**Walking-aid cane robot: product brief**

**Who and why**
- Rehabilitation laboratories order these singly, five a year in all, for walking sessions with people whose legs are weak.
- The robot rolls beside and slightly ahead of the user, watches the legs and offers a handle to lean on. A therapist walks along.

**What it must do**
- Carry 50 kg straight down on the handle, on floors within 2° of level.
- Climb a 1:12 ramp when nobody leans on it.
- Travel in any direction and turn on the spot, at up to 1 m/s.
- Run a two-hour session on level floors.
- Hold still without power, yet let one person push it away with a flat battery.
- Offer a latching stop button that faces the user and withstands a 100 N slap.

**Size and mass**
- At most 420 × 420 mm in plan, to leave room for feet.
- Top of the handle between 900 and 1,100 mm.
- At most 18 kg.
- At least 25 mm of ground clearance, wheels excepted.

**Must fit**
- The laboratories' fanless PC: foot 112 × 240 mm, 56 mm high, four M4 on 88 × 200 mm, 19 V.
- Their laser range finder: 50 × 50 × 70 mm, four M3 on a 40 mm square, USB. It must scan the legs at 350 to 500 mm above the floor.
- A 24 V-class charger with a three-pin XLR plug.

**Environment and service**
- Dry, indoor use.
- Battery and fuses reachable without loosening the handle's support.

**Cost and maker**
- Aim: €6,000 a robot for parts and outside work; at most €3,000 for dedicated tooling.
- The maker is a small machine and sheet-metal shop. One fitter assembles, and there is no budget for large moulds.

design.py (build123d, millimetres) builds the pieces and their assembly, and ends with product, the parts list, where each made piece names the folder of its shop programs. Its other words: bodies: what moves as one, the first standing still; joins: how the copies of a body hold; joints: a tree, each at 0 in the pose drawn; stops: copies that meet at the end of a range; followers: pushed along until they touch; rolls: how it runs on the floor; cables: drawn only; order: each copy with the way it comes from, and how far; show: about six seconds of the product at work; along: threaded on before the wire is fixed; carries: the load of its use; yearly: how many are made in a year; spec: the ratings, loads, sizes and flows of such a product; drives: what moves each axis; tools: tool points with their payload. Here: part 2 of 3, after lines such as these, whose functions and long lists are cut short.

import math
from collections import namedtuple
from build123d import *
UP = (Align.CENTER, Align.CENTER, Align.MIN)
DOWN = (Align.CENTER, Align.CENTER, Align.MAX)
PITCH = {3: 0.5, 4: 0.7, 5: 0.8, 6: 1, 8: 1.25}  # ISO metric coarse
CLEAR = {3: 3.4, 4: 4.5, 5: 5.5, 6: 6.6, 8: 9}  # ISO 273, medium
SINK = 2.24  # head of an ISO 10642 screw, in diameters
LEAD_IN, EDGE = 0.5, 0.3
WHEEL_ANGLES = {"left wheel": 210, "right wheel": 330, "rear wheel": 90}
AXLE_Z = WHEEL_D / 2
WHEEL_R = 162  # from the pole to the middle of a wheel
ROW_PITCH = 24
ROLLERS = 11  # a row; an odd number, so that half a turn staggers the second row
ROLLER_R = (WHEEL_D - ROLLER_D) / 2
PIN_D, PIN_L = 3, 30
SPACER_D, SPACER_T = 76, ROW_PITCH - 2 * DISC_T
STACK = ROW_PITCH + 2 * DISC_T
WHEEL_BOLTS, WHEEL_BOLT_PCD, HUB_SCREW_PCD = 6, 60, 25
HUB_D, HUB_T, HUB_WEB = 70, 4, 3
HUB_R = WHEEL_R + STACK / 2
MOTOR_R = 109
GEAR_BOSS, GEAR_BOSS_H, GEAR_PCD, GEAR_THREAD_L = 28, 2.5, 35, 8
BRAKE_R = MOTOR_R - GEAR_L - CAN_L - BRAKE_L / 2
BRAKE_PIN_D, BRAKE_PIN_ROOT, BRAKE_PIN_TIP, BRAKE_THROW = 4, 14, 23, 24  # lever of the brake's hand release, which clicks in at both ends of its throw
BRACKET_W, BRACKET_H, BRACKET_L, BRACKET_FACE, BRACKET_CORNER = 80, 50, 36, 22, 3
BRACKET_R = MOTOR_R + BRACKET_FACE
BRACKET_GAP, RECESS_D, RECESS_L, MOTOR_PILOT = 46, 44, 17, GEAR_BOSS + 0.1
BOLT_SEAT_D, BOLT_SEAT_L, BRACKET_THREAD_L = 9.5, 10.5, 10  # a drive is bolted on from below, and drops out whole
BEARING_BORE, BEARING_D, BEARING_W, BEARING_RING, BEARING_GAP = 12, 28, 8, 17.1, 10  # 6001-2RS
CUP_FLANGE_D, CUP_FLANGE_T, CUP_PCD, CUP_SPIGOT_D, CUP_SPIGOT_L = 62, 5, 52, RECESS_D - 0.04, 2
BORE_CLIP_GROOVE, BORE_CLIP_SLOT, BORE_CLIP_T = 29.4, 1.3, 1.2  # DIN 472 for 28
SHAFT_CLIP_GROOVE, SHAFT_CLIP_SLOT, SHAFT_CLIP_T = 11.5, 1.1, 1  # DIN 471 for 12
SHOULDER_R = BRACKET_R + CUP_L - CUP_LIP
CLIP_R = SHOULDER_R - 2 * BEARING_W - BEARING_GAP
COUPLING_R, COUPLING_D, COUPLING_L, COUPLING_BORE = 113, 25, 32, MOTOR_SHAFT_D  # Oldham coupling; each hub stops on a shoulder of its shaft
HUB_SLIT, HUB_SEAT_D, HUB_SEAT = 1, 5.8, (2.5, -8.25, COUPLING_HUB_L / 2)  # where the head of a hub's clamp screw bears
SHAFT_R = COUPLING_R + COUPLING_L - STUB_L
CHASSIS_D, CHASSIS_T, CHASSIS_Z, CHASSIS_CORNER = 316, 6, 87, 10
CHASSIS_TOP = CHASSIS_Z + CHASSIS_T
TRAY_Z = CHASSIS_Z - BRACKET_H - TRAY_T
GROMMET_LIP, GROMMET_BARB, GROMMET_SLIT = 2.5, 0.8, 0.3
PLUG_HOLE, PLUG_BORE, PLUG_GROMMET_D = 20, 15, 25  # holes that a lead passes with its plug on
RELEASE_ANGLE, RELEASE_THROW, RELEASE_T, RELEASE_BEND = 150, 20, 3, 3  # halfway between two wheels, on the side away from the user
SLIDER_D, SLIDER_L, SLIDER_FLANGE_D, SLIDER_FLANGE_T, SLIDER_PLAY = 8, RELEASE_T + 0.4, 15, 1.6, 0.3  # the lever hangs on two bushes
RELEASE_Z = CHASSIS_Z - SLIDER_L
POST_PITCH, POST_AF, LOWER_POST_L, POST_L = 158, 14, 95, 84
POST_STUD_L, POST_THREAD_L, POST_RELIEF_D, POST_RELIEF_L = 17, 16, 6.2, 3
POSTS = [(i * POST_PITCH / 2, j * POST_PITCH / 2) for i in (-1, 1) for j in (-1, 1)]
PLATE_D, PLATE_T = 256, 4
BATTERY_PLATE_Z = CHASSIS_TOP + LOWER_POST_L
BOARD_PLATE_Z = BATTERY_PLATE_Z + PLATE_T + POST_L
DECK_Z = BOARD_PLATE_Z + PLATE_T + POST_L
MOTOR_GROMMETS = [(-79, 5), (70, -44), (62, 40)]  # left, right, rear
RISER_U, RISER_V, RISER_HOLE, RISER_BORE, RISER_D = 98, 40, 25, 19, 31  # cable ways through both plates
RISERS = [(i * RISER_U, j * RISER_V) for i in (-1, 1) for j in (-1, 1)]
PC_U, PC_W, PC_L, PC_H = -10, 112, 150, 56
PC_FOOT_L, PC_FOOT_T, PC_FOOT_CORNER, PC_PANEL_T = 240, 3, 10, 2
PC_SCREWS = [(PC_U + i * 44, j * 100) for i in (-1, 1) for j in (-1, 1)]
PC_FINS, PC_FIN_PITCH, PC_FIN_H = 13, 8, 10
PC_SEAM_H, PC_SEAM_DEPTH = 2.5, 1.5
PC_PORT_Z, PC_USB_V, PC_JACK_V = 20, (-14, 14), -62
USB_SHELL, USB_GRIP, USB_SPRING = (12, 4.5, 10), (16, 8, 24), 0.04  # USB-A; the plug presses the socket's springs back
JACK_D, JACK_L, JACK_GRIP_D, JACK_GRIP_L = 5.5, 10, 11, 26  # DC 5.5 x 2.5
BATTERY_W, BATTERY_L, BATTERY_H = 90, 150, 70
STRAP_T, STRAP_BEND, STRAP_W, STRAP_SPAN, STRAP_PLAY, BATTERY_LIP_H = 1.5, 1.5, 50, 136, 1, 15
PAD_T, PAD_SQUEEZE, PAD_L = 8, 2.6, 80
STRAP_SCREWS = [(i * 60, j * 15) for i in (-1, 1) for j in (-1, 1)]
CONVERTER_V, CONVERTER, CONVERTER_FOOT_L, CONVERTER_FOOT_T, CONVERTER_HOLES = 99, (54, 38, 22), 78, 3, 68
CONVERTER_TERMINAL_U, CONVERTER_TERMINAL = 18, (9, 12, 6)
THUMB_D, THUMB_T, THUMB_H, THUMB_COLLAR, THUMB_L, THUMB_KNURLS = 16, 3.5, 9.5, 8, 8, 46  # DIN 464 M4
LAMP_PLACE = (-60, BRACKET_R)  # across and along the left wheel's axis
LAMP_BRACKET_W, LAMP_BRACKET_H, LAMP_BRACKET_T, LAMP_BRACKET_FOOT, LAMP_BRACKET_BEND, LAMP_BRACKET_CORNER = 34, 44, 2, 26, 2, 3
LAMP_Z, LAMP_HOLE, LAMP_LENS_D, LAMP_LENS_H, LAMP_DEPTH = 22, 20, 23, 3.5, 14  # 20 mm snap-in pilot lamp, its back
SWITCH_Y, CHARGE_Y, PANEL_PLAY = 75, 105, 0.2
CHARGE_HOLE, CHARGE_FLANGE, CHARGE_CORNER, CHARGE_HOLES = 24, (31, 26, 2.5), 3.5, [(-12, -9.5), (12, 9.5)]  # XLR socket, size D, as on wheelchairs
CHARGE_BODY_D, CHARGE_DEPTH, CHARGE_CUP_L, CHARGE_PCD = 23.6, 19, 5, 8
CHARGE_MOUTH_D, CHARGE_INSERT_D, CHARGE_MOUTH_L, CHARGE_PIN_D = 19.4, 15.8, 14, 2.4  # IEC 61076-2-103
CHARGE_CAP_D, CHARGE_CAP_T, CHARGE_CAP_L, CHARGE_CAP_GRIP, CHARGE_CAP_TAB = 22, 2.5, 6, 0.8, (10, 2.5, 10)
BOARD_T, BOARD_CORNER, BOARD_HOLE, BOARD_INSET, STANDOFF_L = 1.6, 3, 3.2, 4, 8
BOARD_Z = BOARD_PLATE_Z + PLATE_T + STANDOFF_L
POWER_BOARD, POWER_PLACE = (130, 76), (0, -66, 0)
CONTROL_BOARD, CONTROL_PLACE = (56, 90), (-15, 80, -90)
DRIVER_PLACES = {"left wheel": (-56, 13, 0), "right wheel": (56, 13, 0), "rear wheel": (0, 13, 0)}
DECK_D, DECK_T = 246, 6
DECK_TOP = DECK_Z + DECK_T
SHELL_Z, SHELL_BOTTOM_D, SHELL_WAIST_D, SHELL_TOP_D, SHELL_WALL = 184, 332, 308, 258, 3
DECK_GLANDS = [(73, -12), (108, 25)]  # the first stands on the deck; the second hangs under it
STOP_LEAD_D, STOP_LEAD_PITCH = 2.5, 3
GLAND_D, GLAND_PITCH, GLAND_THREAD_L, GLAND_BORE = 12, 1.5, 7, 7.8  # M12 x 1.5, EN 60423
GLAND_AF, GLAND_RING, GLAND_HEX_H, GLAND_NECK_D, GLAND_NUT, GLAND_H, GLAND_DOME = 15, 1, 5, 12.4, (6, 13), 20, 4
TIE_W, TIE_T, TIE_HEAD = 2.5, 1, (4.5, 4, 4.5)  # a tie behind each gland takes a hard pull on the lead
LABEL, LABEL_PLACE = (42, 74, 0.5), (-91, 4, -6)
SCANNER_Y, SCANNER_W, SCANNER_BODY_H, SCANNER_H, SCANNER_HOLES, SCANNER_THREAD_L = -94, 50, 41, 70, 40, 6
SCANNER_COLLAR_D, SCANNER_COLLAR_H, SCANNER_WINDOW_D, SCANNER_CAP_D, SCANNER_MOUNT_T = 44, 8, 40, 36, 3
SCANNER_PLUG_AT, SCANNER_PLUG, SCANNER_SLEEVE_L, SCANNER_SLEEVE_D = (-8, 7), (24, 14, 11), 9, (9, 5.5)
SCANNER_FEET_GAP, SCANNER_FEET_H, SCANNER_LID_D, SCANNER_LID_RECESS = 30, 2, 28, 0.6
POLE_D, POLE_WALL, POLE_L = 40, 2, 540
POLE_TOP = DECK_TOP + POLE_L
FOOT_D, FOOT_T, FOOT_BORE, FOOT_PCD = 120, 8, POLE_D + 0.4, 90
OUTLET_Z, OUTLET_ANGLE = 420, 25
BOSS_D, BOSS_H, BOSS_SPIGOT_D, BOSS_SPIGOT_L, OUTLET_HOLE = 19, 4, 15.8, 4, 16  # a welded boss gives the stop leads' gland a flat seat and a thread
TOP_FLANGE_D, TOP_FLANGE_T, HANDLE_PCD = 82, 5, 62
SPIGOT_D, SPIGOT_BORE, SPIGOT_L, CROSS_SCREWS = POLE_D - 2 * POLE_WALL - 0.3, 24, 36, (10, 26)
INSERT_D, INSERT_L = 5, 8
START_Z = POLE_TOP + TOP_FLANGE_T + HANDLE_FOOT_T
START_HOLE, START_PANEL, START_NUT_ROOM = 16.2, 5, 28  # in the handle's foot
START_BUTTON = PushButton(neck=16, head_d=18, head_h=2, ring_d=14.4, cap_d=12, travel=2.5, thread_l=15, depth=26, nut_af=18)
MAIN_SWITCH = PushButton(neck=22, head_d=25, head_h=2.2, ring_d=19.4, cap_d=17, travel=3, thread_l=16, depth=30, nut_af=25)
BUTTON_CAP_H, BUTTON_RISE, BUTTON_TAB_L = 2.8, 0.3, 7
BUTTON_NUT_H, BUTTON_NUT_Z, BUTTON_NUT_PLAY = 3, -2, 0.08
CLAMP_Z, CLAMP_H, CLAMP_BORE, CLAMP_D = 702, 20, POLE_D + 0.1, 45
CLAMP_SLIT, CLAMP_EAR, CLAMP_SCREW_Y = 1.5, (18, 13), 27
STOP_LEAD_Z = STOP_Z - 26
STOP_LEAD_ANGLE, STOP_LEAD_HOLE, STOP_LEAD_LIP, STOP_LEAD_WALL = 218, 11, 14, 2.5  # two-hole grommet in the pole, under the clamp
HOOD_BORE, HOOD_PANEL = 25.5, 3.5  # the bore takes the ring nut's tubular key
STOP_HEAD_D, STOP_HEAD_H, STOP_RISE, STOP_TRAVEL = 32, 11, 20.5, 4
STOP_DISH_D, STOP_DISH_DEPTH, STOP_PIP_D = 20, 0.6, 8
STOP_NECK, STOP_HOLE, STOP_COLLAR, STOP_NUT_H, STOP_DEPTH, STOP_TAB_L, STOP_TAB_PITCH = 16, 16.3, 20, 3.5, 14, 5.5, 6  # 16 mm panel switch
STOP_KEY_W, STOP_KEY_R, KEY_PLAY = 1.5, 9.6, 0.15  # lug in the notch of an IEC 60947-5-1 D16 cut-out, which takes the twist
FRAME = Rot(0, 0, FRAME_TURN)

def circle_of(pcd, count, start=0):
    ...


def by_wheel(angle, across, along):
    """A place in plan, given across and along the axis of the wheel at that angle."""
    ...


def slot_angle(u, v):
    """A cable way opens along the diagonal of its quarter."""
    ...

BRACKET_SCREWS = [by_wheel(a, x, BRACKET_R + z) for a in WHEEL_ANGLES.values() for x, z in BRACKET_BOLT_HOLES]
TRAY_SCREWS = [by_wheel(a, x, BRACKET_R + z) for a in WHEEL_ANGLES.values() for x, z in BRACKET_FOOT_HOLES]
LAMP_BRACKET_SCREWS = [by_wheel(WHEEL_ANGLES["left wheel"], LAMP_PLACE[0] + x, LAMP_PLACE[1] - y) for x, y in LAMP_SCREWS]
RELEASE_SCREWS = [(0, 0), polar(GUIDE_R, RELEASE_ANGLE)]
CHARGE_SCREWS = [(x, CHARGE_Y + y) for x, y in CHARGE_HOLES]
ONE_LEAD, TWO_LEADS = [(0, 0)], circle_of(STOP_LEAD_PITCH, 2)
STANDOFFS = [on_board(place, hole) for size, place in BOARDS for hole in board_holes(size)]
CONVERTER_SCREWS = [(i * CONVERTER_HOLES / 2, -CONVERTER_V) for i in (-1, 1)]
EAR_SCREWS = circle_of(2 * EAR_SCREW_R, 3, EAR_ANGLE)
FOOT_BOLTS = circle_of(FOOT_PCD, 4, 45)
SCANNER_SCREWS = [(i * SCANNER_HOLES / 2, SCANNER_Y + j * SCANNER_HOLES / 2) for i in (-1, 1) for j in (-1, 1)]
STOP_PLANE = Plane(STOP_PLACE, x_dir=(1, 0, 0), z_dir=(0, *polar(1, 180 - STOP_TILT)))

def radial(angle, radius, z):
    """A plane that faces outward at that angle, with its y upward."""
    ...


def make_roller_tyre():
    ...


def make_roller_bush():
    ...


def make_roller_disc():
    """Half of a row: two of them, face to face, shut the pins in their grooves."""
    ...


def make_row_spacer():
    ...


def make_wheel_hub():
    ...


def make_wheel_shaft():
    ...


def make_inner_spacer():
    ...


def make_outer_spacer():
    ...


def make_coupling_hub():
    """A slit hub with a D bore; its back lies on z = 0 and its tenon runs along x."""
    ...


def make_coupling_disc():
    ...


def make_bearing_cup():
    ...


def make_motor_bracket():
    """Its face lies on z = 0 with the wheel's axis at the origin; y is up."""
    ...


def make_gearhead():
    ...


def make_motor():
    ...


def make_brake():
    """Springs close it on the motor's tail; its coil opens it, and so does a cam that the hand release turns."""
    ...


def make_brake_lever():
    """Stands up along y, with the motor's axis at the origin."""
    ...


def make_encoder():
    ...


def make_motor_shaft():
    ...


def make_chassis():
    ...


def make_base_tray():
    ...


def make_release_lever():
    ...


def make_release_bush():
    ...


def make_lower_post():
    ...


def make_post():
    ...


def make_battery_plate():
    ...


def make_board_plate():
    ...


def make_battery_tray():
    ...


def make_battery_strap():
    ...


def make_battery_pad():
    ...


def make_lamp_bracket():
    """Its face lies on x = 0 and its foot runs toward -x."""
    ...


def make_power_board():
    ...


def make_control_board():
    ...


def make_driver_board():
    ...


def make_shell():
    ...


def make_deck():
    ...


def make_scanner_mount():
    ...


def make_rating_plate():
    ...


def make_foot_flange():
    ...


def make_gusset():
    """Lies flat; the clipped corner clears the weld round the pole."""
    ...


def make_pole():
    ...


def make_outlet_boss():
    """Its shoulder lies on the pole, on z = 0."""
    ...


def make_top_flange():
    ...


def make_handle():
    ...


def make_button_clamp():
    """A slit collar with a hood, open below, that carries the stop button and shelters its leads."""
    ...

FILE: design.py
# ---------------------------------------------------------------- bought units

def make_pc_case():
    """Fanless box on a foot plate; its sockets face +x."""
    with BuildPart() as case:
        with BuildSketch():
            RectangleRounded(PC_W, PC_FOOT_L, PC_FOOT_CORNER)
        extrude(amount=PC_FOOT_T)
        with Locations(*[(0, side * (PC_FOOT_L / 2 - PC_FOOT_CORNER), PC_FOOT_T) for side in (-1, 1)]):
            Box(PC_W - 4, 3, 3, align=UP)  # stiffening beads
        with Locations((-PC_PANEL_T / 2, 0, PC_FOOT_T)):
            Box(PC_W - PC_PANEL_T, PC_L, PC_H - PC_FOOT_T, align=UP)
        with Locations(*[(0, side * PC_L / 2, PC_FOOT_T) for side in (-1, 1)]):
            Box(PC_W, 2 * PC_SEAM_DEPTH, PC_SEAM_H, align=UP, mode=Mode.SUBTRACT)  # seams between cover and foot
        with Locations((0, 0, PC_H)):
            with GridLocations(PC_FIN_PITCH, 0, PC_FINS, 1):
                Box(PC_FIN_PITCH - 3, PC_L - 6, PC_FIN_H, align=DOWN, mode=Mode.SUBTRACT)
        with Locations(*[(u - PC_U, v) for u, v in PC_SCREWS]):
            Hole(CLEAR[4] / 2)
        add(pc_sockets(), mode=Mode.SUBTRACT)
    return case.part


def pc_sockets():
    with BuildPart() as sockets:
        with Locations(radial(0, PC_W / 2, PC_PORT_Z)):
            with Locations(*[(v, y) for v in PC_USB_V for y in (0, 10)]):
                Box(*USB_SHELL, align=DOWN)
            with Locations((PC_JACK_V, 0)):
                Cylinder(JACK_D / 2, JACK_L, align=DOWN)
            with Locations((-38, 4), (38, 4)):
                Box(14, 12, JACK_L, align=DOWN)  # network
            with Locations((60, 0)):
                Box(15, 6, JACK_L, align=DOWN)  # display
    return sockets.part


def make_pc_panel():
    sockets = pc_sockets()
    with BuildPart() as panel:
        with Locations((PC_W / 2 - PC_PANEL_T / 2, 0, PC_FOOT_T)):
            Box(PC_PANEL_T, PC_L, PC_H - PC_FOOT_T, align=UP)
        add(sockets, mode=Mode.SUBTRACT)
    return panel.part


def make_usb_plug():
    with BuildPart() as plug:
        Box(*USB_GRIP, align=UP)
        fillet(plug.edges().filter_by(Axis.Z), 2)
        Box(USB_SHELL[0], USB_SHELL[1] + USB_SPRING, USB_SHELL[2] - 1, align=DOWN)
    return plug.part


def make_supply_plug():
    with BuildPart() as plug:
        Cone(JACK_GRIP_D / 2, JACK_GRIP_D / 2 - 2, JACK_GRIP_L, align=UP)
        Cylinder(JACK_D / 2, JACK_L - 1, align=DOWN)
    return plug.part


def make_battery():
    with BuildPart() as battery:
        Box(BATTERY_W, BATTERY_L, BATTERY_H, align=UP)
        fillet(battery.edges(), 4)
    return battery.part


def make_pc_converter():
    with BuildPart() as converter:
        with BuildSketch():
            RectangleRounded(CONVERTER_FOOT_L, CONVERTER[1] / 2, 4)
            with GridLocations(CONVERTER_HOLES, 0, 2, 1):
                Circle(CLEAR[4] / 2, mode=Mode.SUBTRACT)
        extrude(amount=CONVERTER_FOOT_T)
        Box(*CONVERTER, align=UP)
        with Locations((0, 0, CONVERTER[2])):
            with GridLocations(5, 0, 5, 1):
                Box(3, CONVERTER[1], 5, align=DOWN, mode=Mode.SUBTRACT)
            with GridLocations(2 * CONVERTER_TERMINAL_U, 0, 2, 1):
                Box(*CONVERTER_TERMINAL, align=UP)
    return converter.part


def make_scanner():
    with BuildPart() as scanner:
        with BuildSketch():
            RectangleRounded(SCANNER_W, SCANNER_W, 3)
        extrude(amount=SCANNER_BODY_H)
        chamfer(scanner.edges().group_by(Axis.Z)[-1], 2)
        with Locations((0, 0, SCANNER_BODY_H)):
            Cylinder(SCANNER_COLLAR_D / 2, SCANNER_COLLAR_H, align=UP)
        with Locations((0, -SCANNER_W / 2, 12), (0, -SCANNER_W / 2, 30)):
            Box(34, 1, 14, mode=Mode.SUBTRACT)  # label recesses
        Box(SCANNER_FEET_GAP, SCANNER_W, SCANNER_FEET_H, align=UP, mode=Mode.SUBTRACT)
        with GridLocations(SCANNER_HOLES, SCANNER_HOLES, 2, 2):
            Cylinder(3 / 2, SCANNER_THREAD_L, align=UP, mode=Mode.SUBTRACT)
    return scanner.part


def make_scanner_window():
    with BuildPart() as window:
        with Locations((0, 0, SCANNER_BODY_H + SCANNER_COLLAR_H)):
            Cone(SCANNER_WINDOW_D / 2, SCANNER_CAP_D / 2, SCANNER_H - SCANNER_BODY_H - SCANNER_COLLAR_H, align=UP)
        fillet(window.edges().group_by(Axis.Z)[-1], 2.5)
        with Locations((0, 0, SCANNER_H)):
            Hole(SCANNER_LID_D / 2, SCANNER_LID_RECESS)
    return window.part


def make_scanner_plug():
    with BuildPart() as plug:
        with Locations((-SCANNER_W / 2, *SCANNER_PLUG_AT)):
            Box(*SCANNER_PLUG, align=(Align.MAX, Align.CENTER, Align.CENTER))
        fillet(plug.edges().group_by(Axis.X)[0] + plug.edges().filter_by(Axis.X), 3)
        with Locations((-SCANNER_W / 2 - SCANNER_PLUG[0] + 1, *SCANNER_PLUG_AT)):
            Cone(*(d / 2 for d in SCANNER_SLEEVE_D), SCANNER_SLEEVE_L + 1, rotation=(0, -90, 0), align=UP)
    return plug.part


def make_stop_body():
    with BuildPart() as body:
        Cylinder(STOP_COLLAR / 2, 5, align=UP)
        fillet(body.edges().group_by(Axis.Z)[-1], 1.2)
        Cylinder(STOP_NECK / 2, STOP_DEPTH, align=DOWN)
        Box(STOP_KEY_W, STOP_KEY_R, HOOD_PANEL - 1, align=(Align.CENTER, Align.MIN, Align.MAX))
        with Locations((0, 0, 5)):
            Cylinder(6.7, STOP_TRAVEL + 1, align=DOWN, mode=Mode.SUBTRACT)
        with Locations((0, 0, -STOP_DEPTH)):
            with GridLocations(STOP_TAB_PITCH, STOP_TAB_PITCH, 2, 2):
                Box(2.8, 0.5, STOP_TAB_L, align=DOWN)
    return body.part


def make_stop_head():
    with BuildPart() as head:
        with Locations((0, 0, STOP_RISE)):
            Cylinder(STOP_HEAD_D / 2, STOP_HEAD_H, align=DOWN)
        fillet(head.edges().group_by(Axis.Z)[-1], 5)
        fillet(head.edges().group_by(Axis.Z)[0], 1.5)
        with BuildSketch(Plane.XY.offset(STOP_RISE)):
            Circle(STOP_DISH_D / 2)
            Circle(STOP_PIP_D / 2, mode=Mode.SUBTRACT)
        extrude(amount=-STOP_DISH_DEPTH, mode=Mode.SUBTRACT)
        with Locations((0, 0, STOP_TRAVEL)):
            Cylinder(6.55, STOP_RISE - STOP_HEAD_H, align=UP)
    return head.part


def make_stop_nut():
    with BuildPart() as nut:
        with BuildSketch(Plane.XY.offset(-HOOD_PANEL)):
            Circle(STOP_COLLAR / 2)
            with PolarLocations(STOP_COLLAR / 2, 12):
                Circle(0.6, mode=Mode.SUBTRACT)
            Circle(STOP_NECK / 2, mode=Mode.SUBTRACT)
        extrude(amount=-STOP_NUT_H)
    return nut.part


def make_button_body(size):
    with BuildPart() as body:
        Cylinder(size.head_d / 2, size.head_h, align=UP)
        chamfer(body.edges().group_by(Axis.Z)[-1], 0.8)
        Cylinder(size.neck / 2, size.thread_l, align=DOWN)
        Cylinder(size.neck / 2 - 1, size.depth, align=DOWN)
        with Locations((0, 0, size.head_h)):
            CounterBoreHole(size.cap_d / 2 + 0.1, size.ring_d / 2, 0.25, BUTTON_CAP_H + size.travel - 0.2)  # the step is the light ring
        with Locations(*[(x, y, -size.depth) for x, y in circle_of(size.neck / 2, 4)]):
            Box(0.5, 2.8, BUTTON_TAB_L, align=DOWN)
    return body.part


def make_button_cap(size):
    with BuildPart() as cap:
        with Locations((0, 0, size.head_h + BUTTON_RISE)):
            Cylinder(size.cap_d / 2, BUTTON_CAP_H, align=DOWN)
        fillet(cap.edges().group_by(Axis.Z)[-1], 0.25)
    return cap.part


def make_button_nut(size):
    with BuildPart() as nut:
        with BuildSketch(Plane.XY.offset(BUTTON_NUT_Z)):
            RegularPolygon(size.nut_af / 2, 6, major_radius=False)
            Circle((size.neck + BUTTON_NUT_PLAY) / 2, mode=Mode.SUBTRACT)
        extrude(amount=-BUTTON_NUT_H)
    return nut.part


def make_pilot_lamp():
    r = LAMP_HOLE / 2 - 0.15
    with BuildPart() as lamp:
        Cylinder(LAMP_LENS_D / 2, LAMP_LENS_H, align=UP)
        fillet(lamp.edges().group_by(Axis.Z)[-1], LAMP_LENS_H - 1)
        Cylinder(r, LAMP_DEPTH, align=DOWN)
        with BuildSketch(Plane.XZ):
            Polygon((r - 1, -LAMP_BRACKET_T), (r - 1, 1 - LAMP_DEPTH), (r - 0.2, 1 - LAMP_DEPTH), (r + 0.7, -LAMP_BRACKET_T), align=None)
            mirror(about=Plane.YZ)
        extrude(amount=2.5, both=True)  # sprung wings
    return lamp.part


def make_charge_socket():
    """Its flange lies on the deck, on z = 0."""
    contacts = circle_of(CHARGE_PCD, 4)[:3]  # plus, the pin by which the charger locks the drives, and minus
    with BuildPart() as socket:
        with BuildSketch():
            RectangleRounded(*CHARGE_FLANGE[:2], CHARGE_CORNER)
            with Locations(*CHARGE_HOLES):
                Circle(CLEAR[3] / 2, mode=Mode.SUBTRACT)
        extrude(amount=CHARGE_FLANGE[2])
        Cylinder(CHARGE_BODY_D / 2, CHARGE_DEPTH, align=DOWN)
        with BuildSketch(Plane.XY.offset(CHARGE_FLANGE[2])):
            Circle(CHARGE_MOUTH_D / 2)
            Circle(CHARGE_INSERT_D / 2, mode=Mode.SUBTRACT)
            with Locations(*contacts):
                Circle(CHARGE_PIN_D / 2)
        extrude(amount=-CHARGE_MOUTH_L, mode=Mode.SUBTRACT)
        with Locations(*[(x, y, -CHARGE_DEPTH) for x, y in contacts]):
            Cylinder(CHARGE_PIN_D / 2, CHARGE_CUP_L, align=DOWN)
    return socket.part


def make_charge_cap():
    """Plugs the socket's mouth, and is pulled out by its tab."""
    with BuildPart() as cap:
        Cylinder(CHARGE_CAP_D / 2, CHARGE_CAP_T, align=UP)
        fillet(cap.edges().group_by(Axis.Z)[-1], 1)
        with Locations((0, 0, CHARGE_CAP_T)):
            Box(*CHARGE_CAP_TAB, align=UP)
        fillet(cap.edges().filter_by(Axis.Y).group_by(Axis.Z)[-1], 3)
        with BuildSketch():
            Circle((CHARGE_MOUTH_D + CHARGE_CAP_GRIP) / 2)
            Circle(CHARGE_INSERT_D / 2 + LEAD_IN, mode=Mode.SUBTRACT)
        extrude(amount=-CHARGE_CAP_L)
    return cap.part


def make_grommet(hole, bore, outside, panel, leads=ONE_LEAD):
    """Split, so that it goes round leads that are already laid."""
    with BuildPart() as grommet:
        with Locations((0, 0, panel)):
            Cylinder(outside / 2, GROMMET_LIP, align=UP)
        fillet(grommet.edges().group_by(Axis.Z)[-1], 1.2)
        Cylinder(hole / 2, panel, align=UP)
        Cone(hole / 2 - 0.5, hole / 2 + GROMMET_BARB, GROMMET_LIP, align=DOWN)  # springs out behind the panel
        with Locations(*leads):
            Hole(bore / 2)
        with Locations(leads[-1]):
            Box(outside, GROMMET_SLIT, outside + 2 * panel, align=(Align.MIN, Align.CENTER, Align.CENTER), mode=Mode.SUBTRACT)
    return grommet.part


def make_gland(leads):
    """As tightened: the dome nut has squeezed its rubber insert shut on the leads. The sealing ring lies on z = 0."""
    with BuildPart() as gland:
        Cylinder(GLAND_D / 2, GLAND_THREAD_L, align=DOWN)
        chamfer(gland.edges().group_by(Axis.Z)[0], LEAD_IN)
        Cylinder(GLAND_AF / 2 - EDGE, GLAND_RING, align=UP)
        Cylinder(GLAND_NECK_D / 2, GLAND_NUT[0], align=UP)
        for low, high in ((GLAND_RING, GLAND_HEX_H), GLAND_NUT):
            with BuildSketch(Plane.XY.offset(low)):
                RegularPolygon(GLAND_AF / 2, 6, major_radius=False)
            extrude(amount=high - low)
        with Locations((0, 0, GLAND_NUT[1])):
            Cylinder(GLAND_AF / 2 - EDGE, GLAND_H - GLAND_NUT[1], align=UP)
        fillet(gland.edges().group_by(Axis.Z)[-1], GLAND_DOME)
        with Locations((0, 0, GLAND_HEX_H)):
            Cylinder(GLAND_BORE / 2, GLAND_H, align=DOWN, mode=Mode.SUBTRACT)
        with Locations(*leads):
            Hole(STOP_LEAD_D / 2)
    return gland.part


def make_lead_tie(leads):
    """Drawn tight round the leads, and cut off at its head."""
    span = STOP_LEAD_D + STOP_LEAD_PITCH * (len(leads) - 1)
    with BuildPart() as tie:
        with BuildSketch():
            RectangleRounded(span + 2 * TIE_T, STOP_LEAD_D + 2 * TIE_T, STOP_LEAD_D / 2 + TIE_T - 0.1)
            RectangleRounded(span, STOP_LEAD_D, STOP_LEAD_D / 2 - 0.1, mode=Mode.SUBTRACT)
        extrude(amount=TIE_W / 2, both=True)
        with Locations((0, STOP_LEAD_D / 2)):
            Box(*TIE_HEAD, align=(Align.CENTER, Align.MIN, Align.CENTER))
    return tie.part


# ---------------------------------------------------------------- standard parts

def hexagon_key(across, depth):
    with BuildPart() as key:
        with BuildSketch():
            RegularPolygon(across / 2, 6, major_radius=False)
        extrude(amount=-depth)
    return key.part


def make_cap_screw(size, length):
    head, key = {3: (5.5, 2.5), 4: (7, 3), 5: (8.5, 4), 6: (10, 5)}[size]
    socket = hexagon_key(key, 0.55 * size)
    with BuildPart() as screw:
        Cylinder(head / 2, size, align=UP)
        chamfer(screw.edges().group_by(Axis.Z)[-1], size / 10)
        Cylinder(size / 2, length, align=DOWN)
        with Locations((0, 0, size)):
            add(socket, mode=Mode.SUBTRACT)
    return screw.part


def make_button_screw(size, length):
    head, key = {3: (5.7, 2), 4: (7.6, 2.5), 8: (14, 5)}[size]
    high = 0.55 * size
    socket = hexagon_key(key, 0.6 * high)
    with BuildPart() as screw:
        with BuildSketch(Plane.XZ):
            with BuildLine():
                Polyline((0.2 * head, high), (0, high), (0, -length), (size / 2, -length), (size / 2, 0), (head / 2, 0), (head / 2, 0.15 * high))
                RadiusArc((head / 2, 0.15 * high), (0.2 * head, high), -0.6 * head)
            make_face()
        revolve(axis=Axis.Z)
        with Locations((0, 0, high)):
            add(socket, mode=Mode.SUBTRACT)
    return screw.part


def make_sunk_screw(size, length):
    socket = hexagon_key({4: 2.5, 6: 4}[size], 0.44 * size)
    with BuildPart() as screw:
        Cone(size / 2, SINK * size / 2, (SINK - 1) * size / 2, align=DOWN)
        Cylinder(size / 2, length, align=DOWN)
        add(socket, mode=Mode.SUBTRACT)
    return screw.part


def make_thumb_screw():
    with BuildPart() as screw:
        with Locations((0, 0, THUMB_H)):
            Cylinder(THUMB_D / 2, THUMB_T, align=DOWN)
            chamfer(screw.edges().filter_by(GeomType.CIRCLE), 0.4)
            with PolarLocations(THUMB_D / 2, THUMB_KNURLS):
                Box(0.6, 0.6, THUMB_T, rotation=(0, 0, 45), align=DOWN, mode=Mode.SUBTRACT)
        Cylinder(THUMB_COLLAR / 2, THUMB_H - THUMB_T, align=UP)
        Cylinder(4 / 2, THUMB_L, align=DOWN)
    return screw.part


def make_lock_nut(size):
    across, metal, high = {4: (7, 3.2, 5), 6: (10, 5.2, 7)}[size]
    with BuildPart() as nut:
        with BuildSketch():
            RegularPolygon(across / 2, 6, major_radius=False)
        extrude(amount=metal)
        with Locations((0, 0, metal)):
            Cone(0.47 * across, 0.4 * across, high - metal, align=UP)  # crown over the nylon ring
        Hole(size / 2)
    return nut.part


def make_standoff():
    with BuildPart() as standoff:
        with BuildSketch():
            RegularPolygon(5.5 / 2, 6, major_radius=False)
        extrude(amount=STANDOFF_L)
        with Locations((0, 0, STANDOFF_L)):
            Hole(3 / 2, 6)
        Cylinder(3 / 2, 6, align=DOWN)
    return standoff.part


def make_insert():
    with BuildPart() as insert:
        Cylinder(INSERT_D / 2, INSERT_L, align=DOWN)
        Hole(4 / 2)
    return insert.part


def make_roller_pin():
    with BuildPart() as pin:
        Cylinder(PIN_D / 2, PIN_L, align=UP)
        chamfer(pin.edges().filter_by(GeomType.CIRCLE), 0.3)
    return pin.part


def make_bearing_ring(bore, outside):
    with BuildPart() as ring:
        Cylinder(outside / 2, BEARING_W, align=UP)
        Hole(bore / 2)
        chamfer(ring.edges().filter_by(GeomType.CIRCLE).filter_by(lambda e: abs(2 * e.radius - BEARING_RING) > 1), 0.3)
    return ring.part


def make_shaft_circlip():
    inner = SHAFT_CLIP_GROOVE / 2
    with BuildPart() as ring:
        with BuildSketch():
            with Locations((0, 0.36)):
                Circle(inner + 1.44)
            with Locations((0, -0.6 * inner)):
                Rectangle(10, 2 * inner, align=(Align.CENTER, Align.MAX))
            Circle(inner + 3.3, mode=Mode.INTERSECT)
            Circle(inner, mode=Mode.SUBTRACT)
            Rectangle(3.3, 4 * inner, align=(Align.CENTER, Align.MAX), mode=Mode.SUBTRACT)
            with Locations((-3.3, -6.5), (3.3, -6.5)):
                Circle(0.85, mode=Mode.SUBTRACT)
        extrude(amount=SHAFT_CLIP_T)
    return ring.part


def make_bore_circlip():
    outer = BORE_CLIP_GROOVE / 2
    with BuildPart() as ring:
        with BuildSketch():
            Circle(outer + 1)
            with Locations((0, -0.6)):
                Circle(outer - 2.3, mode=Mode.SUBTRACT)
            with Locations((0, 5.4 - outer)):
                Rectangle(13.4, 6, align=(Align.CENTER, Align.MAX))
            Circle(outer, mode=Mode.INTERSECT)
            Rectangle(5.4, 2 * outer, align=(Align.CENTER, Align.MAX), mode=Mode.SUBTRACT)
            with Locations((-4.7, -11), (4.7, -11)):
                Circle(1, mode=Mode.SUBTRACT)
        extrude(amount=BORE_CLIP_T)
    return ring.part


# ---------------------------------------------------------------- places

FLIP = Rot(180, 0, 0)
DRIVES = [radial(angle, 0, AXLE_Z).location for angle in WHEEL_ANGLES.values()]
ROWS = [drive * Pos(0, 0, WHEEL_R + side * ROW_PITCH / 2) * Rot(0, 0, side * 90) for drive in DRIVES for side in (-1, 1)]
ROLLER_PLACES = [row * Rot(0, 0, k * 360 / ROLLERS) * Pos(ROLLER_R, 0, 0) * Rot(90, 0, 0) for row in ROWS for k in range(ROLLERS)]
LAMP_BRACKET = Pos(*by_wheel(WHEEL_ANGLES["left wheel"], *LAMP_PLACE), CHASSIS_TOP) * Rot(0, 0, WHEEL_ANGLES["left wheel"])
LAMP = LAMP_BRACKET * radial(0, 0, LAMP_Z).location
SWITCH, CHARGE = Pos(0, SWITCH_Y, DECK_TOP), Pos(0, CHARGE_Y, DECK_TOP)
RELEASE = Pos(0, 0, RELEASE_Z) * Rot(0, 0, RELEASE_ANGLE - RELEASE_THROW / 2)  # brakes engaged
MOTOR_SIDE = Rot(0, 0, 90)  # the tenons of a coupling cross
COUPLING_HUBS = [drive * hub for drive in DRIVES for hub in (Pos(0, 0, COUPLING_R) * MOTOR_SIDE, Pos(0, 0, COUPLING_R + COUPLING_L) * Rot(0, 180, 0))]
PC = FRAME * Pos(PC_U, 0, CHASSIS_TOP)
PC_PORTS = PC * radial(0, PC_W / 2, PC_PORT_Z).location
SCANNER = Pos(0, SCANNER_Y, DECK_TOP + SCANNER_MOUNT_T)
STOP = Pos(0, 0, CLAMP_Z) * STOP_PLANE.location
START = Pos(0, 0, START_Z)
BOSS = radial(OUTLET_ANGLE, POLE_D / 2, OUTLET_Z).location
OUTLET = BOSS * Pos(0, 0, BOSS_H)
GLANDS = [Pos(*DECK_GLANDS[0], DECK_TOP), Pos(*DECK_GLANDS[1], DECK_Z) * FLIP]
DECK_TIES = [GLANDS[0] * Pos(0, 0, -GLAND_THREAD_L - TIE_HEAD[2] / 2), GLANDS[1] * Pos(0, 0, GLAND_H + TIE_HEAD[2] / 2)]
POLE_TIE = OUTLET * Pos(0, 0, -BOSS_H - BOSS_SPIGOT_L - TIE_HEAD[2] / 2)
INLET = radial(STOP_LEAD_ANGLE, POLE_D / 2 - STOP_LEAD_WALL, STOP_LEAD_Z).location
TRAY_TOP = BATTERY_PLATE_Z + PLATE_T + STRAP_T


def on_axles(*radii):
    return [drive * Pos(0, 0, r) for drive in DRIVES for r in radii]


def round_axles(radius, pcd, count, start):
    return [drive * Pos(x, y, radius) for drive in DRIVES for x, y in circle_of(pcd, count, start)]


def in_frame(points, z):
    return [FRAME * Pos(u, v, z) for u, v in points]


def riser_grommets(z):
    return [FRAME * Pos(u, v, z) * Rot(0, 0, slot_angle(u, v) + 180) for u, v in RISERS]


def board_place(place):
    return FRAME * Pos(*place[:2], BOARD_Z) * Rot(0, 0, place[2])


def copies(piece, places):
    return [place * piece for place in places]


if __name__ == "__main__":
    assembly = Compound(children=[
        Pos(0, 0, CHASSIS_Z) * make_chassis(),  # Chassis-1
        Pos(0, 0, TRAY_Z) * make_base_tray(),  # Base tray-1
        *copies(make_button_screw(4, 10), [Pos(x, y, TRAY_Z) * FLIP for x, y in TRAY_SCREWS]),  # Tray screw
        *copies(make_motor_bracket(), on_axles(BRACKET_R)),  # Motor bracket
        *copies(make_cap_screw(5, 45), [Pos(x, y, CHASSIS_Z - BRACKET_H + BOLT_SEAT_L) * FLIP for x, y in BRACKET_SCREWS]),  # Bracket screw
        *copies(make_gearhead(), on_axles(MOTOR_R)),  # Gearhead
        *copies(make_motor(), on_axles(MOTOR_R)),  # Motor
        *copies(make_brake(), on_axles(MOTOR_R)),  # Brake
        *copies(make_brake_lever(), [place * Rot(0, 0, BRAKE_THROW / 2) for place in on_axles(BRAKE_R)]),  # Brake lever
        RELEASE * make_release_lever(),  # Release lever-1
        *copies(make_release_bush(), [Pos(x, y, RELEASE_Z) for x, y in RELEASE_SCREWS]),  # Release bush
        *copies(make_button_screw(4, 10), [Pos(x, y, RELEASE_Z - SLIDER_FLANGE_T) * FLIP for x, y in RELEASE_SCREWS]),  # Release screw
        *copies(make_encoder(), on_axles(MOTOR_R)),  # Encoder
        *copies(make_motor_shaft(), [place * MOTOR_SIDE for place in on_axles(MOTOR_R)]),  # Motor shaft
        *copies(make_cap_screw(4, 12), round_axles(BRACKET_R - RECESS_L, GEAR_PCD, 4, 45)),  # Motor screw
        *copies(make_coupling_hub(), COUPLING_HUBS),  # Coupling hub
        *copies(make_coupling_disc(), on_axles(COUPLING_R + COUPLING_L / 2)),  # Coupling disc
        *copies(make_cap_screw(3, 10), [hub * Location(HUB_SEAT, (0, 90, 0)) for hub in COUPLING_HUBS]),  # Coupling screw
        *copies(make_bearing_cup(), on_axles(BRACKET_R)),  # Bearing cup
        *copies(make_button_screw(4, 12), round_axles(BRACKET_R + CUP_FLANGE_T, CUP_PCD, 4, 45)),  # Cup screw
        *copies(make_bearing_ring(BEARING_RING + 0.2, BEARING_D), on_axles(CLIP_R, SHOULDER_R - BEARING_W)),  # Bearing outer ring
        *copies(make_bearing_ring(BEARING_BORE, BEARING_RING), on_axles(CLIP_R, SHOULDER_R - BEARING_W)),  # Bearing inner ring
        *copies(make_inner_spacer(), on_axles(CLIP_R + BEARING_W)),  # Inner spacer
        *copies(make_outer_spacer(), on_axles(CLIP_R + BEARING_W)),  # Outer spacer
        *copies(make_bore_circlip(), on_axles(CLIP_R - BORE_CLIP_T)),  # Bore circlip
        *copies(make_shaft_circlip(), on_axles(CLIP_R - SHAFT_CLIP_T)),  # Shaft circlip
        *copies(make_wheel_shaft(), on_axles(SHAFT_R)),  # Wheel shaft
        *copies(make_wheel_hub(), [place * Rot(0, 0, 90) for place in on_axles(HUB_R)]),  # Wheel hub
        *copies(make_button_screw(4, 8), round_axles(HUB_R + HUB_T, HUB_SCREW_PCD, WHEEL_BOLTS, 90)),  # Hub screw
        *copies(make_roller_disc(), [row * side for row in ROWS for side in (Pos(), FLIP)]),  # Roller disc
        *copies(make_row_spacer(), [place * Rot(0, 0, 90) for place in on_axles(WHEEL_R - SPACER_T / 2)]),  # Row spacer
        *copies(make_cap_screw(3, 40), [place * FLIP for place in round_axles(HUB_R - STACK, WHEEL_BOLT_PCD, WHEEL_BOLTS, 90)]),  # Wheel bolt
        *copies(make_roller_tyre(), ROLLER_PLACES),  # Roller tyre
        *copies(make_roller_bush(), ROLLER_PLACES),  # Roller bush
        *copies(make_roller_pin(), [place * Pos(0, 0, -PIN_L / 2) for place in ROLLER_PLACES]),  # Roller pin
        *copies(make_grommet(PLUG_HOLE, PLUG_BORE, PLUG_GROMMET_D, CHASSIS_T), [*in_frame(MOTOR_GROMMETS, CHASSIS_Z), Pos(0, 0, DECK_Z)]),  # Grommet
        *copies(make_gland(ONE_LEAD), GLANDS),  # Deck gland
        *copies(make_lead_tie(ONE_LEAD), DECK_TIES),  # Deck lead tie
        PC * make_pc_case(),  # PC case-1
        PC * make_pc_panel(),  # PC panel-1
        *copies(make_button_screw(4, 8), in_frame(PC_SCREWS, CHASSIS_TOP + PC_FOOT_T)),  # PC screw
        *copies(make_usb_plug(), [PC_PORTS * Pos(v, 0) for v in PC_USB_V]),  # USB plug
        PC_PORTS * Pos(PC_JACK_V, 0) * make_supply_plug(),  # Supply plug-1
        LAMP_BRACKET * make_lamp_bracket(),  # Lamp bracket-1

        *copies(make_button_screw(4, 8), [Pos(x, y, CHASSIS_TOP + LAMP_BRACKET_T) for x, y in LAMP_BRACKET_SCREWS]),  # Lamp screw
        LAMP * make_pilot_lamp(),  # Pilot lamp-1
        SWITCH * make_button_body(MAIN_SWITCH),  # Main switch body-1
        SWITCH * make_button_cap(MAIN_SWITCH),  # Main switch cap-1
        SWITCH * Pos(0, 0, -DECK_T - BUTTON_NUT_Z) * make_button_nut(MAIN_SWITCH),  # Main switch nut-1
        CHARGE * make_charge_socket(),  # Charge socket-1
        CHARGE * Pos(0, 0, CHARGE_FLANGE[2]) * make_charge_cap(),  # Charge socket cap-1
        *copies(make_button_screw(3, 8), [Pos(x, y, DECK_TOP + CHARGE_FLANGE[2]) for x, y in CHARGE_SCREWS]),  # Socket screw
        *copies(make_lower_post(), in_frame(POSTS, CHASSIS_TOP)),  # Lower post
        *copies(make_sunk_screw(6, 20), [place * FLIP for place in in_frame(POSTS, CHASSIS_Z)]),  # Post screw
        *copies(make_post(), in_frame(POSTS, BATTERY_PLATE_Z + PLATE_T) + in_frame(POSTS, BOARD_PLATE_Z + PLATE_T)),  # Post
        FRAME * Pos(0, 0, BATTERY_PLATE_Z) * make_battery_plate(),  # Battery plate-1
        FRAME * Pos(0, 0, BOARD_PLATE_Z) * make_board_plate(),  # Board plate-1
        *copies(make_grommet(RISER_HOLE, RISER_BORE, RISER_D, PLATE_T), riser_grommets(BATTERY_PLATE_Z) + riser_grommets(BOARD_PLATE_Z)),  # Riser grommet
        FRAME * Pos(0, 0, TRAY_TOP - STRAP_T) * make_battery_tray(),  # Battery tray-1
        FRAME * Pos(0, 0, TRAY_TOP) * make_battery(),  # Battery-1
        FRAME * Pos(0, 0, TRAY_TOP + BATTERY_H - PAD_SQUEEZE) * make_battery_pad(),  # Battery pad-1
        FRAME * Pos(0, 0, TRAY_TOP) * make_battery_strap(),  # Battery strap-1
        *copies(make_thumb_screw(), in_frame(STRAP_SCREWS, TRAY_TOP + STRAP_T)),  # Strap screw
        FRAME * Pos(0, -CONVERTER_V, BATTERY_PLATE_Z + PLATE_T) * make_pc_converter(),  # PC converter-1
        *copies(make_button_screw(4, 8), in_frame(CONVERTER_SCREWS, BATTERY_PLATE_Z + PLATE_T + CONVERTER_FOOT_T)),  # Converter screw
        *copies(make_standoff(), in_frame(STANDOFFS, BOARD_PLATE_Z + PLATE_T)),  # Standoff
        board_place(POWER_PLACE) * make_power_board(),  # Power board-1
        board_place(CONTROL_PLACE) * make_control_board(),  # Control board-1
        *copies(make_driver_board(), map(board_place, DRIVER_PLACES.values())),  # Driver board
        *copies(make_button_screw(3, 6), in_frame(STANDOFFS, BOARD_Z + BOARD_T)),  # Board screw
        FRAME * Pos(0, 0, SHELL_Z) * make_shell(),  # Shell-1
        *copies(make_insert(), [place * FLIP for place in in_frame(EAR_SCREWS, BATTERY_PLATE_Z + PLATE_T)]),  # Shell insert
        *copies(make_button_screw(4, 10), [place * FLIP for place in in_frame(EAR_SCREWS, BATTERY_PLATE_Z)]),  # Shell screw
        Pos(0, 0, DECK_Z) * make_deck(),  # Deck-1
        *copies(make_button_screw(8, 20), in_frame(POSTS, DECK_TOP)),  # Deck bolt
        Pos(*LABEL_PLACE[:2], DECK_TOP) * Rot(0, 0, LABEL_PLACE[2]) * make_rating_plate(),  # Rating plate-1
        Pos(0, SCANNER_Y, DECK_TOP) * make_scanner_mount(),  # Scanner mount-1
        SCANNER * make_scanner(),  # Scanner-1
        SCANNER * make_scanner_window(),  # Scanner window-1
        SCANNER * make_scanner_plug(),  # Scanner plug-1
        *copies(make_cap_screw(3, 14), [Pos(x, y, DECK_Z) * FLIP for x, y in SCANNER_SCREWS]),  # Scanner screw
        FRAME * Pos(0, 0, DECK_TOP) * make_foot_flange(),  # Foot flange-1
        *copies(make_gusset(), [FRAME * Rot(0, 0, a) * Pos(POLE_D / 2, 0, DECK_TOP + FOOT_T) * Rot(90, 0, 0) for a in range(0, 360, 90)]),  # Gusset
        *copies(make_cap_screw(6, 22), in_frame(FOOT_BOLTS, DECK_TOP + FOOT_T)),  # Foot bolt
        *copies(make_lock_nut(6), [place * FLIP for place in in_frame(FOOT_BOLTS, DECK_Z)]),  # Foot nut
        Pos(0, 0, DECK_TOP) * make_pole(),  # Pole-1
        BOSS * make_outlet_boss(),  # Outlet boss-1
        OUTLET * make_gland(TWO_LEADS),  # Pole outlet-1
        POLE_TIE * make_lead_tie(TWO_LEADS),  # Pole lead tie-1
        Pos(0, 0, CLAMP_Z) * make_button_clamp(),  # Button clamp-1
        Pos(CLAMP_EAR[0] / 2, CLAMP_SCREW_Y, CLAMP_Z) * Rot(0, 90, 0) * make_cap_screw(4, 25),  # Clamp screw-1
        Pos(-CLAMP_EAR[0] / 2, CLAMP_SCREW_Y, CLAMP_Z) * Rot(0, -90, 0) * make_lock_nut(4),  # Clamp nut-1
        INLET * make_grommet(STOP_LEAD_HOLE, STOP_LEAD_D, STOP_LEAD_LIP, STOP_LEAD_WALL, TWO_LEADS),  # Pole grommet-1
        STOP * make_stop_body(),  # Stop button body-1
        STOP * make_stop_head(),  # Stop button head-1
        STOP * make_stop_nut(),  # Stop button nut-1
        Pos(0, 0, POLE_TOP) * make_top_flange(),  # Top flange-1
        *copies(make_button_screw(4, 8), [radial(90, POLE_D / 2, POLE_TOP - z).location for z in CROSS_SCREWS]),  # Cross screw
        Pos(0, 0, POLE_TOP + TOP_FLANGE_T) * make_handle(),  # Handle-1
        *copies(make_insert(), [Pos(x, y, POLE_TOP + TOP_FLANGE_T) * FLIP for x, y in circle_of(HANDLE_PCD, 4, 45)]),  # Handle insert
        *copies(make_sunk_screw(4, 12), [Pos(x, y, POLE_TOP) * FLIP for x, y in circle_of(HANDLE_PCD, 4, 45)]),  # Handle screw
        START * make_button_body(START_BUTTON),  # Start button body-1
        START * make_button_cap(START_BUTTON),  # Start button cap-1
        START * Pos(0, 0, -START_PANEL - BUTTON_NUT_Z) * make_button_nut(START_BUTTON),  # Start button nut-1
    ])


# ---------------------------------------------------------------- product

def thread(size, start, end, male=False, pitch=None):
    return {"male": male, "d": size, "pitch": pitch or PITCH[size], "from": list(start), "to": list(end)}


def made(name, material, finish, **more):
    return {name: {"folder": name.lower().replace(" ", "_"), "material": material, "finish": finish, **more}}


def unit(name, sold_as, material, finish, grams, **more):
    return {name: {"bought": sold_as, "material": material, "finish": finish, "grams": grams, **more}}


def push_button(name, sold_as, size, grams):
    neck, nut = thread(size.neck, (0, 0, 0), (0, 0, -size.thread_l), True, 1), thread(size.neck, (0, 0, BUTTON_NUT_Z), (0, 0, BUTTON_NUT_Z - BUTTON_NUT_H), False, 1)
    return {**unit(f"{name} body", sold_as, "stainless steel 304", "stainless steel", grams[0], threads=[neck]),
            **unit(f"{name} cap", sold_as, "stainless steel 304", "stainless steel", grams[1]),
            **unit(f"{name} nut", sold_as, "nickel brass", "nickel", grams[2], threads=[nut])}


def standard(sold_as, *names, finish="steel"):
    return {name: {"bought": sold_as, "finish": finish} for name in names}


ALUMINIUM, SHEET = "aluminium 6061-T6", "aluminium 5052-H32"
IVORY, BASE_GREY = "#dedfcb paint", "#85866f paint"
GEAR_MOTOR = "brushless gear motor 24 V 80 W, 42 mm planetary 25:1, 180 rpm, 3.2 N m at 4 A, with Hall sensors, encoder and power-off brake 0.2 N m 24 V 0.2 A, its hand release latching and monitored"
COMPUTER = "fanless industrial PC 19 V 25 W"
RANGE_FINDER = "laser range finder, 240 degrees, 4 m, USB 5 V 2.5 W, with its lead"
STOP_BUTTON = "short one-piece emergency stop button, 16 mm hole, keyed, 32 mm head, twist release, 2 NC, 24 V 2 A"
LATCHING_BUTTON = "panel push button 22 mm, latching, flush, 5 A, lit 24 V"
MOMENTARY_BUTTON = "panel push button 16 mm, momentary, flush, 3 A, lit 5 V"
GLAND_THREAD = thread(GLAND_D, (0, 0, 0), (0, 0, -GLAND_THREAD_L), True, GLAND_PITCH)

PIECES = {
    **made("Chassis", ALUMINIUM, BASE_GREY),
    **made("Base tray", SHEET, BASE_GREY),
    **made("Motor bracket", ALUMINIUM, "#74735f anodised"),
    **made("Bearing cup", ALUMINIUM, "#74735f anodised"),
    **made("Wheel shaft", "steel C45", "blackened steel"),
    **made("Inner spacer", "stainless steel 303", "stainless steel"),
    **made("Outer spacer", ALUMINIUM, "aluminium"),
    **made("Wheel hub", ALUMINIUM, "#756d52 anodised"),
    **made("Roller disc", ALUMINIUM, "#5a5d56 anodised"),
    **made("Row spacer", ALUMINIUM, "#1c1c1e anodised"),
    **made("Roller tyre", "rubber NBR", "#686d6c rubber"),
    **made("Roller bush", "sintered bronze", "bronze"),
    **made("Release lever", SHEET, "#c0281e anodised"),
    **made("Release bush", "brass C360", "brass"),
    **made("Lamp bracket", SHEET, "black paint"),
    **made("Lower post", ALUMINIUM, "#1c1c1e anodised"),
    **made("Post", ALUMINIUM, "#1c1c1e anodised", threads=[thread(8, (0, 0, -POST_STUD_L), (0, 0, -POST_RELIEF_L), True), thread(8, (0, 0, POST_L), (0, 0, POST_L - POST_THREAD_L))]),
    **made("Battery plate", ALUMINIUM, "aluminium"),
    **made("Board plate", ALUMINIUM, "aluminium"),
    **made("Battery tray", SHEET, "aluminium"),
    **made("Battery strap", SHEET, "aluminium"),
    **made("Battery pad", "foam", "black foam"),
    **made("Power board", "FR4", "green"),
    **made("Control board", "FR4", "green"),
    **made("Driver board", "FR4", "green"),
    **made("Shell", "PA12", "#eceef0 paint"),
    **made("Deck", ALUMINIUM, IVORY, threads=[thread(GLAND_D, (x, y, DECK_T), (x, y, 0), False, GLAND_PITCH) for x, y in DECK_GLANDS]),
    **made("Rating plate", SHEET, "aluminium"),
    **made("Scanner mount", SHEET, "#1c1c1e anodised"),
    **made("Foot flange", ALUMINIUM, IVORY),
    **made("Gusset", ALUMINIUM, IVORY),
    **made("Pole", ALUMINIUM, IVORY),
    **made("Outlet boss", ALUMINIUM, IVORY, threads=[thread(GLAND_D, (0, 0, BOSS_H), (0, 0, -BOSS_SPIGOT_L), False, GLAND_PITCH)]),
    **made("Top flange", ALUMINIUM, IVORY),
    **made("Handle", "PA12", IVORY),
    **made("Button clamp", "PA12", "black plastic"),
    **unit("Gearhead", GEAR_MOTOR, "steel and zinc", "steel", 260, threads=[thread(4, (x, y, 0), (x, y, -GEAR_THREAD_L)) for x, y in circle_of(GEAR_PCD, 4, 45)]),
    **unit("Motor", GEAR_MOTOR, "zinc steel", "grey zinc steel", 150),
    **unit("Brake", GEAR_MOTOR, "steel", "blackened steel", 100),
    **unit("Brake lever", GEAR_MOTOR, "steel", "steel", 1),
    **unit("Encoder", GEAR_MOTOR, "pa6", "black plastic", 12),
    **unit("Motor shaft", GEAR_MOTOR, "steel C45", "steel", 12),
    **unit("Coupling hub", "Oldham coupling hub 25, clamp type, D bore 10", "aluminium", "black anodised", 12, threads=[thread(3, (-HUB_SLIT / 2, *HUB_SEAT[1:]), (-9, *HUB_SEAT[1:]))]),
    **unit("Coupling disc", "Oldham coupling disc 25, 4.7 N m, 9 N m peak, 0.2 offset", "acetal (POM)", "black plastic", 4),
    **unit("PC case", COMPUTER, "aluminium", "#8e8d78 paint", 1350),
    **unit("PC panel", COMPUTER, "aluminium", "black paint", 50),
    **unit("USB plug", "short USB-A plug of a 4 mm lead, 2 A", "pvc", "black plastic", 7),
    **unit("Supply plug", "DC barrel plug 5.5 x 2.5, moulded on a 4 mm cable, 5 A", "pvc", "black plastic", 6),
    **unit("Battery", "lithium-ion battery pack 7S, 24 V 10 Ah, 20 A, with protection board and its thermistor", "lithium cells in pvc", "blue plastic", 2000),
    **unit("PC converter", "DC-DC converter, 24 V to 19 V, 3 A", "aluminium", "aluminium", 90),
    **unit("Scanner", RANGE_FINDER, "pc", "black plastic", 130, threads=[thread(3, (x, y - SCANNER_Y, 0), (x, y - SCANNER_Y, SCANNER_THREAD_L)) for x, y in SCANNER_SCREWS]),
    **unit("Scanner window", RANGE_FINDER, "pc", "#1b1d22 plastic", 25),
    **unit("Scanner plug", RANGE_FINDER, "pvc", "black plastic", 6),
    **unit("Stop button body", STOP_BUTTON, "pa6", "black plastic", 6, threads=[thread(STOP_NECK, (0, 0, -STOP_DEPTH), (0, 0, -0.5), True, 1)]),
    **unit("Stop button head", STOP_BUTTON, "pa6", "#f5325a plastic", 6),
    **unit("Stop button nut", STOP_BUTTON, "pa6", "grey plastic", 0.5, threads=[thread(STOP_NECK, (0, 0, -HOOD_PANEL - STOP_NUT_H), (0, 0, -HOOD_PANEL), False, 1)]),
    **push_button("Start button", MOMENTARY_BUTTON, START_BUTTON, (13.7, 2.3, 2.4)),
    **push_button("Main switch", LATCHING_BUTTON, MAIN_SWITCH, (28.8, 4.8, 5)),
    **unit("Pilot lamp", "snap-in pilot lamp, 20 mm hole, blue LED 3 V 0.03 W, with a potted lead", "pc", "#1440e0 plastic", 5),
    **unit("Charge socket", "XLR panel socket, size D, 3 poles, latchless, gasketed flange, 50 V, 16 A", "zinc alloy, nickel plated", "nickel", 22),
    **unit("Charge socket cap", "rubber sealing cap for an XLR socket, IP65", "rubber", "grey rubber", 2),
    **unit("Grommet", "split rubber grommet 20 x 15 for a 6 mm panel", "rubber", "black rubber", 2.8),
    **unit("Deck gland", "cable gland M12 x 1.5 with reducing insert, cable 2 to 5 mm, nylon, IP68", "pa6", "black plastic", 3.9, threads=[GLAND_THREAD]),
    **unit("Deck lead tie", "cable tie 2.5 x 100", "pa6", "black plastic", 0.1),
    **unit("Pole lead tie", "cable tie 2.5 x 100", "pa6", "black plastic", 0.1),
    **unit("Riser grommet", "split rubber grommet 25 x 19 for a 4 mm panel", "rubber", "black rubber", 3.8),
    **unit("Pole grommet", "split rubber grommet for an 11 mm hole in a 2.5 mm panel, two leads of 2.5", "rubber", "black rubber", 0.7),
    **unit("Pole outlet", "cable gland M12 x 1.5 with two-hole insert, two cables 2 to 3 mm, nylon, IP68", "pa6", "black plastic", 3.9, threads=[GLAND_THREAD]),
    **unit("Strap screw", "knurled thumb screw M4 x 8, with collar, head 16 x 9.5", "stainless steel 303", "stainless steel", 8.4, threads=[thread(4, (0, 0, 0), (0, 0, -THUMB_L), True)]),
    **unit("Standoff", "brass board pillar M3 x 8 with a 6 mm stud", "brass", "brass", 1.8, threads=[thread(3, (0, 0, 0), (0, 0, -6), True), thread(3, (0, 0, STANDOFF_L), (0, 0, STANDOFF_L - 6))]),
    **unit("Shaft circlip", "shaft circlip DIN 471 12 x 1, groove 11.5 x 1.1", "spring steel", "blackened spring steel", 0.5, flexible=True),
    **unit("Bore circlip", "bore circlip DIN 472 28 x 1.2, groove 29.4 x 1.3", "spring steel", "blackened spring steel", 1.8, flexible=True),
    **standard("BEARING 6001", "Bearing outer ring", "Bearing inner ring"),
    **unit("Roller pin", "hardened dowel pin ISO 8734 3 x 30", "hardened steel", "steel", 1.7),
    **standard("ISO4762 M3x40", "Wheel bolt"),
    **standard("ISO4762 M3x14", "Scanner screw"),
    **standard("ISO4762 M4x12", "Motor screw"),
    **standard("ISO7380 M4x12", "Cup screw"),
    **standard("ISO4762 M4x25", "Clamp screw"),
    **standard("ISO4762 M6x22", "Foot bolt"),
    **standard("ISO7380 M3x6", "Board screw"),
    **standard("ISO7380 M4x8", "Hub screw", "PC screw", "Lamp screw", "Converter screw", "Cross screw"),
    **standard("ISO7380 M4x10", "Tray screw", "Shell screw", "Release screw"),
    **standard("ISO7380 M3x8", "Socket screw"),
    **standard("ISO7380 M8x20", "Deck bolt", finish="grey zinc steel"),
    **standard("ISO10642 M4x12", "Handle screw", finish="blackened steel"),
    **standard("ISO4762 M5x45", "Bracket screw"),
    **standard("ISO10642 M6x20", "Post screw"),
    **standard("ISO4762 M3x10", "Coupling screw", finish="blackened steel"),
    **standard("ISO10511 M4", "Clamp nut"),
    **standard("ISO7040 M6", "Foot nut"),
    **standard("INSERT M4x8", "Handle insert", "Shell insert", finish="brass"),
}
PIECES["Lower post"]["threads"] = [thread(8, (0, 0, LOWER_POST_L), (0, 0, LOWER_POST_L - POST_THREAD_L)), thread(6, (0, 0, 0), (0, 0, POST_THREAD_L))]


def named(piece, first=1, last=None):
    return [f"{piece}-{n}" for n in range(first, (last or first) + 1)]


def share(piece, each, index):
    """The copies of a piece that belong to the wheel or row with that index."""
    return named(piece, each * index + 1, each * (index + 1))


def point(place, x=0, y=0, z=0):
    return [round(c, 4) for c in (place * Pos(x, y, z)).position]


def way(place, x=0, y=0, z=1):
    return [round(c, 6) for c in (place * Pos(x, y, z)).position - place.position]


def put(names, source=None, travel=40):
    return {"put": names, "from": list(source), "travel": travel} if source else {"put": names}


def put_by(names, *moves):
    """Pieces that come in round a corner; the moves lead from their place outward."""
    return {"put": names, "path": [[round(c, 3) for c in move] for move in moves]}


ABOVE, BELOW = (0, 0, 1), (0, 0, -1)
BODIES = {"chassis": ["Chassis-1"], "stop head": ["Stop button head-1"], "start cap": ["Start button cap-1"], "switch cap": ["Main switch cap-1"], "release lever": ["Release lever-1"]}
JOINTS, JOINS, FOLLOWERS, WHEEL_GROUPS, DRIVE_GROUPS, DRIVE_STEPS, WHEEL_STEPS = [], [], [], [], [], [], []
